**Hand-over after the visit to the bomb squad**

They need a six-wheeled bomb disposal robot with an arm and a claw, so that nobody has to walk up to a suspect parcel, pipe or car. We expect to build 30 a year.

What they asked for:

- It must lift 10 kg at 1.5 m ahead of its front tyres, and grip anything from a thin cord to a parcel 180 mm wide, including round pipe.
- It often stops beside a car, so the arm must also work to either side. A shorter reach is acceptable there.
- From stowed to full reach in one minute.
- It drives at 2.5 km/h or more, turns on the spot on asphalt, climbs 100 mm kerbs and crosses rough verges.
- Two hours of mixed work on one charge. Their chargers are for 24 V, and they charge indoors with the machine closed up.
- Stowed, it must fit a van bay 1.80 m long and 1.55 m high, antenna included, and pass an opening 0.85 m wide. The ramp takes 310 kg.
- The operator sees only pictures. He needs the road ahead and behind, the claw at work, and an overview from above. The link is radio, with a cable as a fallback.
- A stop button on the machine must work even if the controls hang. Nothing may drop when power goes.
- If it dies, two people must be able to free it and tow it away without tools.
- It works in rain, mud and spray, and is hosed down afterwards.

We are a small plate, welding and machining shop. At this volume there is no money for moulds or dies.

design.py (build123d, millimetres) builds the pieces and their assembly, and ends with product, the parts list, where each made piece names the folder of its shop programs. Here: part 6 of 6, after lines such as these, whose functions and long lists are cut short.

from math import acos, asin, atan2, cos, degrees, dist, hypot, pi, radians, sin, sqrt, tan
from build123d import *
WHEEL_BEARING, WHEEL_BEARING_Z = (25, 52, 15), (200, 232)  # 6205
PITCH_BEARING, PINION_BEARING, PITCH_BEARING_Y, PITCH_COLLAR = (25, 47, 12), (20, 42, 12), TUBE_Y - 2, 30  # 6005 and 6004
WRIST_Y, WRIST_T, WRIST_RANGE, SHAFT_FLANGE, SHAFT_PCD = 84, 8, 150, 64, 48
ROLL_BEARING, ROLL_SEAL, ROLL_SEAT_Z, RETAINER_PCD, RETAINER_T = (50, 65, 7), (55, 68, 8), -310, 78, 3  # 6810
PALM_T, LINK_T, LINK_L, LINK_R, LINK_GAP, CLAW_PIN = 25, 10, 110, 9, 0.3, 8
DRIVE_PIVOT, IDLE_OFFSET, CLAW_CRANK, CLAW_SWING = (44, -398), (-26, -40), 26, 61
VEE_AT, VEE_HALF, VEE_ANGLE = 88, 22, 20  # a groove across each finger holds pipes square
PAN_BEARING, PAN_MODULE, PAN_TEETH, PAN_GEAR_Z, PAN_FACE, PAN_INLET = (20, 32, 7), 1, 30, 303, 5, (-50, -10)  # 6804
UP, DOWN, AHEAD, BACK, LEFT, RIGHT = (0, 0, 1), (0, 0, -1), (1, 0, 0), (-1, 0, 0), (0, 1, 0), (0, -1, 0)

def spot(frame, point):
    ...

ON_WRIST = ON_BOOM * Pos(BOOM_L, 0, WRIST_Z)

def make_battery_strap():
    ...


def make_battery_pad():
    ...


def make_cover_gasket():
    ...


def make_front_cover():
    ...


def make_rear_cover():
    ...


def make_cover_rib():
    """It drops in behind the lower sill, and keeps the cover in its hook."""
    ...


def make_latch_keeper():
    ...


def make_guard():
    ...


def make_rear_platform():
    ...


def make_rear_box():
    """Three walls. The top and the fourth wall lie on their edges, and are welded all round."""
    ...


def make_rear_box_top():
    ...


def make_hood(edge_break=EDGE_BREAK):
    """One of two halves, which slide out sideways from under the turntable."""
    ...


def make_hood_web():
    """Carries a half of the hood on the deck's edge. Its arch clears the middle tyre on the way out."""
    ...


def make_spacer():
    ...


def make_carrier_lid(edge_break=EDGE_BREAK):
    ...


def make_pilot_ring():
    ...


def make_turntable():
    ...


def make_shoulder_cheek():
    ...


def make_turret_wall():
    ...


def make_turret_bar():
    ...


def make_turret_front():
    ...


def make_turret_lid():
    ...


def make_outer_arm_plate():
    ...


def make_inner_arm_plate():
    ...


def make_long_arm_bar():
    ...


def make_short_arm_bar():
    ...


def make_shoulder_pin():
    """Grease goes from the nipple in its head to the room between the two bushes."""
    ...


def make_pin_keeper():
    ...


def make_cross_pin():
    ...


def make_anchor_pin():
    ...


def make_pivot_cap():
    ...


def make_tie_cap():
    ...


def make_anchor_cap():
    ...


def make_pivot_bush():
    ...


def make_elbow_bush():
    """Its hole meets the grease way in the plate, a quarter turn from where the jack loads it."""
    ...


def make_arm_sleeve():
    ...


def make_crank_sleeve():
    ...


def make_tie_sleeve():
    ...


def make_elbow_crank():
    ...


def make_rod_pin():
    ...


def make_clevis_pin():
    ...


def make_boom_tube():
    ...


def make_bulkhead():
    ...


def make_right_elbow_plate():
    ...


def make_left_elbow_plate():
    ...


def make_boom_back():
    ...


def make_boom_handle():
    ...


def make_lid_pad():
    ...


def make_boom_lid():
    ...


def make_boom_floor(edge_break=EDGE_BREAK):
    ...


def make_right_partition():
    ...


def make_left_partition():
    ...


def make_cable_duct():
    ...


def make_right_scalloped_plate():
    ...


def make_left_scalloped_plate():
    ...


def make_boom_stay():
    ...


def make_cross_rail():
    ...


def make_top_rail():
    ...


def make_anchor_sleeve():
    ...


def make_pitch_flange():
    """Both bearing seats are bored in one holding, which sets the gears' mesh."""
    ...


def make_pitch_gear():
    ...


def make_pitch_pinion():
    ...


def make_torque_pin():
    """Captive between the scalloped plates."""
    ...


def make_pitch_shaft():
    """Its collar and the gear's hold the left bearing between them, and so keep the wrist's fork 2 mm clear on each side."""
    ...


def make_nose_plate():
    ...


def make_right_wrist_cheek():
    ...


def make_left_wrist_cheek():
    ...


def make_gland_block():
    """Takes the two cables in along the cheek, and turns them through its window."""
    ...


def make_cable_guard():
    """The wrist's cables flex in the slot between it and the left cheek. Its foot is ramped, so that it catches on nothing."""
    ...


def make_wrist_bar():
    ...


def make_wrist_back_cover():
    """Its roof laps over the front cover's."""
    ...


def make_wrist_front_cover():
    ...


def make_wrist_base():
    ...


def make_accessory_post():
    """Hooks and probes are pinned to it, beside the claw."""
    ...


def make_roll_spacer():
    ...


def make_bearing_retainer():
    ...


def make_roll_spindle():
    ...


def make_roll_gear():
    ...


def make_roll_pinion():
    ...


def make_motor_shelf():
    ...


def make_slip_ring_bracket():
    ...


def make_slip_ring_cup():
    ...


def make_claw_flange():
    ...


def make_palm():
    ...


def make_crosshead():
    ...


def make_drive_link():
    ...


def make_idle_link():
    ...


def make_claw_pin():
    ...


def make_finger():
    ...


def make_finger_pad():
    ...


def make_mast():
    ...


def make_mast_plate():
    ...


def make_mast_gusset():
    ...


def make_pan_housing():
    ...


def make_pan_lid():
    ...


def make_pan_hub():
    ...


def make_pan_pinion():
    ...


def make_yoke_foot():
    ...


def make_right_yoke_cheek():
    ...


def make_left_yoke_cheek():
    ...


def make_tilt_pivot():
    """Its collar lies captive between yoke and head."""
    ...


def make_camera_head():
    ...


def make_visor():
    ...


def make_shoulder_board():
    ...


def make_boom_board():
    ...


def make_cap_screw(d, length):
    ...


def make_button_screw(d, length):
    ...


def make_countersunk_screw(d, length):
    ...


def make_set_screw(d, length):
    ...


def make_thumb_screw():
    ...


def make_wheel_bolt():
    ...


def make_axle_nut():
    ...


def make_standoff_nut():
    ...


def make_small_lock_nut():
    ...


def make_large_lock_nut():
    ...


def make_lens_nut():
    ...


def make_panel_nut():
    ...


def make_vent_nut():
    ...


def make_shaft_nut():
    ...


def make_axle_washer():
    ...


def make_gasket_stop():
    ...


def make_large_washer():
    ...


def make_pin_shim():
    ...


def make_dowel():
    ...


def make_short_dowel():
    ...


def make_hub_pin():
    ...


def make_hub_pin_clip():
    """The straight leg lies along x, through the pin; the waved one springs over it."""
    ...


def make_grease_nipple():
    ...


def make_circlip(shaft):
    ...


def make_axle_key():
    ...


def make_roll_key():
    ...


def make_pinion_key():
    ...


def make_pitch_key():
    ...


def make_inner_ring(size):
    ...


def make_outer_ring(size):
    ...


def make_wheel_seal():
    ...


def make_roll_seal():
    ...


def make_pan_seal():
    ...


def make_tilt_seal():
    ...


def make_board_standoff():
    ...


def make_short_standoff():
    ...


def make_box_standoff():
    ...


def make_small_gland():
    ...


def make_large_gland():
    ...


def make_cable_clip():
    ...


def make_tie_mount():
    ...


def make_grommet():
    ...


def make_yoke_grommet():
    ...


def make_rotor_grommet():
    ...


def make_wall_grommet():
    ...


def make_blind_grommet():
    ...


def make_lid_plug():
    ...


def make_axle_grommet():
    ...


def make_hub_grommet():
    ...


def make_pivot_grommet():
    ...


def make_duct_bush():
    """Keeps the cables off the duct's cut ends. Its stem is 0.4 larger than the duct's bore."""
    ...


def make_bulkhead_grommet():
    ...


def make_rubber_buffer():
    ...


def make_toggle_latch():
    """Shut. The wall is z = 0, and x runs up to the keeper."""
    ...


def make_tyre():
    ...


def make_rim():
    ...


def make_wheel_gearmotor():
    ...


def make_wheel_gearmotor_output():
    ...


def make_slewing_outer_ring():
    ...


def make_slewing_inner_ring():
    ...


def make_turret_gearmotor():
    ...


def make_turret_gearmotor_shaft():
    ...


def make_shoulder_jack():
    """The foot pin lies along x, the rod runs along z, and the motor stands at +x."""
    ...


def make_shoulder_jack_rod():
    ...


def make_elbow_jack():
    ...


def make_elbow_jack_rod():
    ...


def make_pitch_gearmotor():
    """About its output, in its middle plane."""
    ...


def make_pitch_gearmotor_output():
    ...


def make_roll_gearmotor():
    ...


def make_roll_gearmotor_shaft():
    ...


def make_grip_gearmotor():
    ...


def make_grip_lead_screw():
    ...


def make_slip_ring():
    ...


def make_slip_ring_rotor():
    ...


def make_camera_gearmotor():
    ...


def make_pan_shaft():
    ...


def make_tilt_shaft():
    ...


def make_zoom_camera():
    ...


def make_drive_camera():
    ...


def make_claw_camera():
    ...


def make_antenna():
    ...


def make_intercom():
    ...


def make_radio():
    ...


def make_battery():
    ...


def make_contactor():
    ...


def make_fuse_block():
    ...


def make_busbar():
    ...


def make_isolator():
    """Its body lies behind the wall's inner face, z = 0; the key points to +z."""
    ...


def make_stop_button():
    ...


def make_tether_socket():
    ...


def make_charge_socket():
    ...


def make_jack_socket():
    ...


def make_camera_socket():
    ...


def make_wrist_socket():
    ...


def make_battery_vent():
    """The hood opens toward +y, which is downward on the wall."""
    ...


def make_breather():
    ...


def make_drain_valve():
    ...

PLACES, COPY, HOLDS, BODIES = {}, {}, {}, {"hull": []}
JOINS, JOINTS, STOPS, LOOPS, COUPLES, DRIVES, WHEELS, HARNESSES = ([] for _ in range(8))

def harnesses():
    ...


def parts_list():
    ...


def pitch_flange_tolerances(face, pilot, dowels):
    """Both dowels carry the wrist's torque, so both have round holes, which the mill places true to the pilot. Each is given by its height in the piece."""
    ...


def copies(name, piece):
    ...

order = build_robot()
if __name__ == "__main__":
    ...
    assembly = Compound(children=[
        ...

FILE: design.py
        *copies("Battery strap", make_battery_strap()),  # Battery strap
        *copies("Battery pad", make_battery_pad()),  # Battery pad
        *copies("Carrier lid", make_carrier_lid()),  # Carrier lid
        *copies("Turntable", make_turntable()),  # Turntable
        *copies("Shoulder cheek", make_shoulder_cheek()),  # Shoulder cheek
        *copies("Pivot bush", make_pivot_bush()),  # Pivot bush
        *copies("Pilot ring", make_pilot_ring()),  # Pilot ring
        *copies("Elbow crank", make_elbow_crank()),  # Elbow crank
        *copies("Crank sleeve", make_crank_sleeve()),  # Crank sleeve
        *copies("Cross pin", make_cross_pin()),  # Cross pin
        *copies("Tie cap", make_tie_cap()),  # Tie cap
        *copies("Inner arm plate", make_inner_arm_plate()),  # Inner arm plate
        *copies("Long arm bar", make_long_arm_bar()),  # Long arm bar
        *copies("Short arm bar", make_short_arm_bar()),  # Short arm bar
        *copies("Arm sleeve", make_arm_sleeve()),  # Arm sleeve
        *copies("Outer arm plate", make_outer_arm_plate()),  # Outer arm plate
        *copies("Tie sleeve", make_tie_sleeve()),  # Tie sleeve
        *copies("Shoulder pin", make_shoulder_pin()),  # Shoulder pin
        *copies("Pin keeper", make_pin_keeper()),  # Pin keeper
        *copies("Pivot cap", make_pivot_cap()),  # Pivot cap
        *copies("Turret bar", make_turret_bar()),  # Turret bar
        *copies("Turret wall", make_turret_wall()),  # Turret wall
        *copies("Shoulder board", make_shoulder_board()),  # Shoulder board
        *copies("Turret front", make_turret_front()),  # Turret front
        *copies("Clevis pin", make_clevis_pin()),  # Clevis pin
        *copies("Rod pin", make_rod_pin()),  # Rod pin
        *copies("Boom tube", make_boom_tube()),  # Boom tube
        *copies("Bulkhead", make_bulkhead()),  # Bulkhead
        *copies("Left scalloped plate", make_left_scalloped_plate()),  # Left scalloped plate
        *copies("Cable duct", make_cable_duct()),  # Cable duct
        *copies("Anchor sleeve", make_anchor_sleeve()),  # Anchor sleeve
        *copies("Anchor pin", make_anchor_pin()),  # Anchor pin
        *copies("Pitch pinion", make_pitch_pinion()),  # Pitch pinion
        *copies("Torque pin", make_torque_pin()),  # Torque pin
        *copies("Pitch gear", make_pitch_gear()),  # Pitch gear
        *copies("Pitch flange", make_pitch_flange()),  # Pitch flange
        *copies("Right scalloped plate", make_right_scalloped_plate()),  # Right scalloped plate
        *copies("Boom stay", make_boom_stay()),  # Boom stay
        *copies("Anchor cap", make_anchor_cap()),  # Anchor cap
        *copies("Right elbow plate", make_right_elbow_plate()),  # Right elbow plate
        *copies("Elbow bush", make_elbow_bush()),  # Elbow bush
        *copies("Boom board", make_boom_board()),  # Boom board
        *copies("Left elbow plate", make_left_elbow_plate()),  # Left elbow plate
        *copies("Boom floor", make_boom_floor()),  # Boom floor
        *copies("Right partition", make_right_partition()),  # Right partition
        *copies("Left partition", make_left_partition()),  # Left partition
        *copies("Boom back", make_boom_back()),  # Boom back
        *copies("Boom handle", make_boom_handle()),  # Boom handle
        *copies("Wrist base", make_wrist_base()),  # Wrist base
        *copies("Accessory post", make_accessory_post()),  # Accessory post
        *copies("Roll spacer", make_roll_spacer()),  # Roll spacer
        *copies("Bearing retainer", make_bearing_retainer()),  # Bearing retainer
        *copies("Roll spindle", make_roll_spindle()),  # Roll spindle
        *copies("Roll gear", make_roll_gear()),  # Roll gear
        *copies("Spacer", make_spacer()),  # Spacer
        *copies("Motor shelf", make_motor_shelf()),  # Motor shelf
        *copies("Roll pinion", make_roll_pinion()),  # Roll pinion
        *copies("Slip ring cup", make_slip_ring_cup()),  # Slip ring cup
        *copies("Slip ring bracket", make_slip_ring_bracket()),  # Slip ring bracket
        *copies("Left wrist cheek", make_left_wrist_cheek()),  # Left wrist cheek
        *copies("Wrist bar", make_wrist_bar()),  # Wrist bar
        *copies("Right wrist cheek", make_right_wrist_cheek()),  # Right wrist cheek
        *copies("Gland block", make_gland_block()),  # Gland block
        *copies("Wrist front cover", make_wrist_front_cover()),  # Wrist front cover
        *copies("Wrist back cover", make_wrist_back_cover()),  # Wrist back cover
        *copies("Pitch shaft", make_pitch_shaft()),  # Pitch shaft
        *copies("Nose plate", make_nose_plate()),  # Nose plate
        *copies("Palm", make_palm()),  # Palm
        *copies("Crosshead", make_crosshead()),  # Crosshead
        *copies("Claw flange", make_claw_flange()),  # Claw flange
        *copies("Finger", make_finger()),  # Finger
        *copies("Finger pad", make_finger_pad()),  # Finger pad
        *copies("Drive link", make_drive_link()),  # Drive link
        *copies("Claw pin", make_claw_pin()),  # Claw pin
        *copies("Idle link", make_idle_link()),  # Idle link
        *copies("Camera head", make_camera_head()),  # Camera head
        *copies("Pan housing", make_pan_housing()),  # Pan housing
        *copies("Pan pinion", make_pan_pinion()),  # Pan pinion
        *copies("Pan hub", make_pan_hub()),  # Pan hub
        *copies("Pan lid", make_pan_lid()),  # Pan lid
        *copies("Yoke foot", make_yoke_foot()),  # Yoke foot
        *copies("Tilt pivot", make_tilt_pivot()),  # Tilt pivot
        *copies("Right yoke cheek", make_right_yoke_cheek()),  # Right yoke cheek
        *copies("Left yoke cheek", make_left_yoke_cheek()),  # Left yoke cheek
        *copies("Mast", make_mast()),  # Mast
        *copies("Mast plate", make_mast_plate()),  # Mast plate
        *copies("Mast gusset", make_mast_gusset()),  # Mast gusset
        *copies("Cable guard", make_cable_guard()),  # Cable guard
        *copies("Visor", make_visor()),  # Visor
        *copies("Boom lid", make_boom_lid()),  # Boom lid
        *copies("Cross rail", make_cross_rail()),  # Cross rail
        *copies("Lid pad", make_lid_pad()),  # Lid pad
        *copies("Top rail", make_top_rail()),  # Top rail
        *copies("Turret lid", make_turret_lid()),  # Turret lid
        *copies("Hood", make_hood()),  # Hood
        *copies("Hood web", make_hood_web()),  # Hood web
        *copies("Front cover", make_front_cover()),  # Front cover
        *copies("Latch keeper", make_latch_keeper()),  # Latch keeper
        *copies("Cover rib", make_cover_rib()),  # Cover rib
        *copies("Guard", make_guard()),  # Guard
        *copies("Cover gasket", make_cover_gasket()),  # Cover gasket
        *copies("Rear cover", make_rear_cover()),  # Rear cover
        *copies("Rear platform", make_rear_platform()),  # Rear platform
        *copies("Rear box", make_rear_box()),  # Rear box
        *copies("Rear box top", make_rear_box_top()),  # Rear box top
        *copies("Drive camera", make_drive_camera()),  # Drive camera
        *copies("Panel nut", make_panel_nut()),  # Panel nut
        *copies("Tie mount", make_tie_mount()),  # Tie mount
        *copies("Axle grommet", make_axle_grommet()),  # Axle grommet
        *copies("Wheel bearing outer ring", make_outer_ring(WHEEL_BEARING)),  # Wheel bearing outer ring
        *copies("Wheel bearing inner ring", make_inner_ring(WHEEL_BEARING)),  # Wheel bearing inner ring
        *copies("Wheel seal", make_wheel_seal()),  # Wheel seal
        *copies("Circlip 25", make_circlip(25)),  # Circlip 25
        *copies("Axle key", make_axle_key()),  # Axle key
        *copies("Wheel gearmotor", make_wheel_gearmotor()),  # Wheel gearmotor
        *copies("Wheel gearmotor output", make_wheel_gearmotor_output()),  # Wheel gearmotor output
        *copies("Axle washer", make_axle_washer()),  # Axle washer
        *copies("Axle nut", make_axle_nut()),  # Axle nut
        *copies("Rubber buffer", make_rubber_buffer()),  # Rubber buffer
        *copies("Grease nipple", make_grease_nipple()),  # Grease nipple
        *copies("Shaft nut", make_shaft_nut()),  # Shaft nut
        *copies("Board standoff", make_board_standoff()),  # Board standoff
        *copies("Contactor", make_contactor()),  # Contactor
        *copies("Fuse block", make_fuse_block()),  # Fuse block
        *copies("Busbar", make_busbar()),  # Busbar
        *copies("Isolator", make_isolator()),  # Isolator
        *copies("Charge socket", make_charge_socket()),  # Charge socket
        *copies("Battery vent", make_battery_vent()),  # Battery vent
        *copies("Vent nut", make_vent_nut()),  # Vent nut
        *copies("Drain valve", make_drain_valve()),  # Drain valve
        *copies("Slewing outer ring", make_slewing_outer_ring()),  # Slewing outer ring
        *copies("Slewing inner ring", make_slewing_inner_ring()),  # Slewing inner ring
        *copies("Turret gearmotor", make_turret_gearmotor()),  # Turret gearmotor
        *copies("Turret gearmotor shaft", make_turret_gearmotor_shaft()),  # Turret gearmotor shaft
        *copies("Circlip 16", make_circlip(16)),  # Circlip 16
        *copies("Battery", make_battery()),  # Battery
        *copies("Lid plug", make_lid_plug()),  # Lid plug
        *copies("Dowel", make_dowel()),  # Dowel
        *copies("Large washer", make_large_washer()),  # Large washer
        *copies("Cable clip", make_cable_clip()),  # Cable clip
        *copies("Large gland", make_large_gland()),  # Large gland
        *copies("Large lock nut", make_large_lock_nut()),  # Large lock nut
        *copies("Small gland", make_small_gland()),  # Small gland
        *copies("Small lock nut", make_small_lock_nut()),  # Small lock nut
        *copies("Jack socket", make_jack_socket()),  # Jack socket
        *copies("Breather", make_breather()),  # Breather
        *copies("Shoulder jack", make_shoulder_jack()),  # Shoulder jack
        *copies("Shoulder jack rod", make_shoulder_jack_rod()),  # Shoulder jack rod
        *copies("Pin shim", make_pin_shim()),  # Pin shim
        *copies("Bulkhead grommet", make_bulkhead_grommet()),  # Bulkhead grommet
        *copies("Duct bush", make_duct_bush()),  # Duct bush
        *copies("Elbow jack", make_elbow_jack()),  # Elbow jack
        *copies("Elbow jack rod", make_elbow_jack_rod()),  # Elbow jack rod
        *copies("Wrist socket", make_wrist_socket()),  # Wrist socket
        *copies("Camera socket", make_camera_socket()),  # Camera socket
        *copies("Pitch gearmotor", make_pitch_gearmotor()),  # Pitch gearmotor
        *copies("Pitch gearmotor output", make_pitch_gearmotor_output()),  # Pitch gearmotor output
        *copies("Pinion key", make_pinion_key()),  # Pinion key
        *copies("Pitch bearing outer ring", make_outer_ring(PITCH_BEARING)),  # Pitch bearing outer ring
        *copies("Pitch bearing inner ring", make_inner_ring(PITCH_BEARING)),  # Pitch bearing inner ring
        *copies("Pinion bearing outer ring", make_outer_ring(PINION_BEARING)),  # Pinion bearing outer ring
        *copies("Pinion bearing inner ring", make_inner_ring(PINION_BEARING)),  # Pinion bearing inner ring
        *copies("Circlip 20", make_circlip(20)),  # Circlip 20
        *copies("Short standoff", make_short_standoff()),  # Short standoff
        *copies("Radio", make_radio()),  # Radio
        *copies("Wall grommet", make_wall_grommet()),  # Wall grommet
        *copies("Blind grommet", make_blind_grommet()),  # Blind grommet
        *copies("Roll seal", make_roll_seal()),  # Roll seal
        *copies("Roll bearing outer ring", make_outer_ring(ROLL_BEARING)),  # Roll bearing outer ring
        *copies("Roll bearing inner ring", make_inner_ring(ROLL_BEARING)),  # Roll bearing inner ring
        *copies("Short dowel", make_short_dowel()),  # Short dowel
        *copies("Grip gearmotor", make_grip_gearmotor()),  # Grip gearmotor
        *copies("Grip lead screw", make_grip_lead_screw()),  # Grip lead screw
        *copies("Roll key", make_roll_key()),  # Roll key
        *copies("Circlip 50", make_circlip(50)),  # Circlip 50
        *copies("Roll gearmotor", make_roll_gearmotor()),  # Roll gearmotor
        *copies("Roll gearmotor shaft", make_roll_gearmotor_shaft()),  # Roll gearmotor shaft
        *copies("Circlip 8", make_circlip(8)),  # Circlip 8
        *copies("Rotor grommet", make_rotor_grommet()),  # Rotor grommet
        *copies("Slip ring", make_slip_ring()),  # Slip ring
        *copies("Slip ring rotor", make_slip_ring_rotor()),  # Slip ring rotor
        *copies("Claw camera", make_claw_camera()),  # Claw camera
        *copies("Pitch key", make_pitch_key()),  # Pitch key
        *copies("Zoom camera", make_zoom_camera()),  # Zoom camera
        *copies("Lens nut", make_lens_nut()),  # Lens nut
        *copies("Camera gearmotor", make_camera_gearmotor()),  # Camera gearmotor
        *copies("Tilt shaft", make_tilt_shaft()),  # Tilt shaft
        *copies("Tilt seal", make_tilt_seal()),  # Tilt seal
        *copies("Grommet", make_grommet()),  # Grommet
        *copies("Pan bearing outer ring", make_outer_ring(PAN_BEARING)),  # Pan bearing outer ring
        *copies("Pan bearing inner ring", make_inner_ring(PAN_BEARING)),  # Pan bearing inner ring
        *copies("Pan shaft", make_pan_shaft()),  # Pan shaft
        *copies("Pan seal", make_pan_seal()),  # Pan seal
        *copies("Yoke grommet", make_yoke_grommet()),  # Yoke grommet
        *copies("Hub grommet", make_hub_grommet()),  # Hub grommet
        *copies("Pivot grommet", make_pivot_grommet()),  # Pivot grommet
        *copies("Thumb screw", make_thumb_screw()),  # Thumb screw
        *copies("Antenna", make_antenna()),  # Antenna
        *copies("Intercom", make_intercom()),  # Intercom
        *copies("Gasket stop", make_gasket_stop()),  # Gasket stop
        *copies("Toggle latch", make_toggle_latch()),  # Toggle latch
        *copies("Stop button", make_stop_button()),  # Stop button
        *copies("Tether socket", make_tether_socket()),  # Tether socket
        *copies("Box standoff", make_box_standoff()),  # Box standoff
        *copies("Standoff nut", make_standoff_nut()),  # Standoff nut
        *copies("Rim", make_rim()),  # Rim
        *copies("Tyre", make_tyre()),  # Tyre
        *copies("Wheel bolt", make_wheel_bolt()),  # Wheel bolt
        *copies("Hub pin", make_hub_pin()),  # Hub pin
        *copies("Hub pin clip", make_hub_pin_clip()),  # Hub pin clip
        *copies("Button screw M3x6", make_button_screw(3, 6)),  # Button screw M3x6
        *copies("Button screw M3x8", make_button_screw(3, 8)),  # Button screw M3x8
        *copies("Button screw M3x10", make_button_screw(3, 10)),  # Button screw M3x10
        *copies("Button screw M3x25", make_button_screw(3, 25)),  # Button screw M3x25
        *copies("Button screw M4x6", make_button_screw(4, 6)),  # Button screw M4x6
        *copies("Button screw M4x8", make_button_screw(4, 8)),  # Button screw M4x8
        *copies("Button screw M4x10", make_button_screw(4, 10)),  # Button screw M4x10
        *copies("Button screw M4x12", make_button_screw(4, 12)),  # Button screw M4x12
        *copies("Button screw M4x16", make_button_screw(4, 16)),  # Button screw M4x16
        *copies("Button screw M4x20", make_button_screw(4, 20)),  # Button screw M4x20
        *copies("Button screw M5x8", make_button_screw(5, 8)),  # Button screw M5x8
        *copies("Button screw M5x10", make_button_screw(5, 10)),  # Button screw M5x10
        *copies("Button screw M5x12", make_button_screw(5, 12)),  # Button screw M5x12
        *copies("Button screw M5x16", make_button_screw(5, 16)),  # Button screw M5x16
        *copies("Button screw M5x35", make_button_screw(5, 35)),  # Button screw M5x35
        *copies("Button screw M5x40", make_button_screw(5, 40)),  # Button screw M5x40
        *copies("Button screw M6x10", make_button_screw(6, 10)),  # Button screw M6x10
        *copies("Button screw M6x16", make_button_screw(6, 16)),  # Button screw M6x16
        *copies("Button screw M6x20", make_button_screw(6, 20)),  # Button screw M6x20
        *copies("Button screw M6x25", make_button_screw(6, 25)),  # Button screw M6x25
        *copies("Button screw M8x16", make_button_screw(8, 16)),  # Button screw M8x16
        *copies("Button screw M8x25", make_button_screw(8, 25)),  # Button screw M8x25
        *copies("Button screw M8x30", make_button_screw(8, 30)),  # Button screw M8x30
        *copies("Cap screw M4x12", make_cap_screw(4, 12)),  # Cap screw M4x12
        *copies("Cap screw M4x16", make_cap_screw(4, 16)),  # Cap screw M4x16
        *copies("Cap screw M5x20", make_cap_screw(5, 20)),  # Cap screw M5x20
        *copies("Cap screw M5x25", make_cap_screw(5, 25)),  # Cap screw M5x25
        *copies("Cap screw M6x20", make_cap_screw(6, 20)),  # Cap screw M6x20
        *copies("Cap screw M6x30", make_cap_screw(6, 30)),  # Cap screw M6x30
        *copies("Cap screw M6x60", make_cap_screw(6, 60)),  # Cap screw M6x60
        *copies("Cap screw M8x25", make_cap_screw(8, 25)),  # Cap screw M8x25
        *copies("Cap screw M8x30", make_cap_screw(8, 30)),  # Cap screw M8x30
        *copies("Cap screw M8x35", make_cap_screw(8, 35)),  # Cap screw M8x35
        *copies("Cap screw M8x50", make_cap_screw(8, 50)),  # Cap screw M8x50
        *copies("Cap screw M8x60", make_cap_screw(8, 60)),  # Cap screw M8x60
        *copies("Cap screw M10x35", make_cap_screw(10, 35)),  # Cap screw M10x35
        *copies("Countersunk screw M3x10", make_countersunk_screw(3, 10)),  # Countersunk screw M3x10
        *copies("Countersunk screw M6x16", make_countersunk_screw(6, 16)),  # Countersunk screw M6x16
        *copies("Countersunk screw M6x25", make_countersunk_screw(6, 25)),  # Countersunk screw M6x25
        *copies("Countersunk screw M8x20", make_countersunk_screw(8, 20)),  # Countersunk screw M8x20
        *copies("Countersunk screw M8x25", make_countersunk_screw(8, 25)),  # Countersunk screw M8x25
        *copies("Countersunk screw M10x30", make_countersunk_screw(10, 30)),  # Countersunk screw M10x30
        *copies("Set screw M5x6", make_set_screw(5, 6)),  # Set screw M5x6
        *copies("Set screw M8x8", make_set_screw(8, 8)),  # Set screw M8x8
    ])
    product = {
        "name": "Six-wheeled bomb disposal robot",
        "yearly": 30,
        "pieces": parts_list(),
        "bodies": BODIES,
        "joins": JOINS,
        "joints": JOINTS,
        "stops": STOPS,
        "loops": LOOPS,
        "couples": COUPLES,
        "drives": DRIVES,
        "rolls": {"along": AHEAD, "wheels": WHEELS},
        # By the joint angles and the tilt sensor, the controller keeps the centre of mass within four fifths of the support, and the slope's moment under the turret's rating.
        # Beyond 2 degrees of tilt it counts on the front tyres and the rocking pin alone. That allows this load at full reach to 35 degrees of slew on the level,
        # to 25 with the front wheels on a 100 mm kerb, and to 20 across a slope of 5 degrees.
        "tools": [{"on": "Palm-1", "at": spot(ON_WRIST, (0, 0, DRIVE_PIVOT[1] - LINK_L - VEE_AT)), "payload_kg": 10}],
        "tolerances": {"Pitch shaft": pitch_flange_tolerances(WRIST_Y + WRIST_T, WRIST_Y + WRIST_T / 2, WRIST_Y + 1.5 * WRIST_T),
                       "Left wrist cheek": pitch_flange_tolerances(0, WRIST_T / 2, WRIST_T / 2)},
        "harnesses": harnesses(),
        "order": order,
        "show": [
            {"move": {"roll": 400, "shoulder": 4, "elbow": 10, "camera pan": 50}, "seconds": 1.2},
            {"move": {"shoulder": 15, "elbow": 40, "wrist pitch": 60, "camera pan": 0, "camera tilt": -25}, "seconds": 1},
            {"move": {"shoulder": 85, "elbow": 55, "wrist pitch": 80, "grip": 25}, "seconds": 1.6},
            {"move": {"grip": 8}, "seconds": 0.6},
            {"move": {"shoulder": 60, "elbow": 75, "turret": 60, "claw roll": 180, "camera tilt": 10}, "seconds": 1.6},
        ],
        "spec": {"grams": 250000, "size": [1590, 730, 1376], "volts": 24},
    }
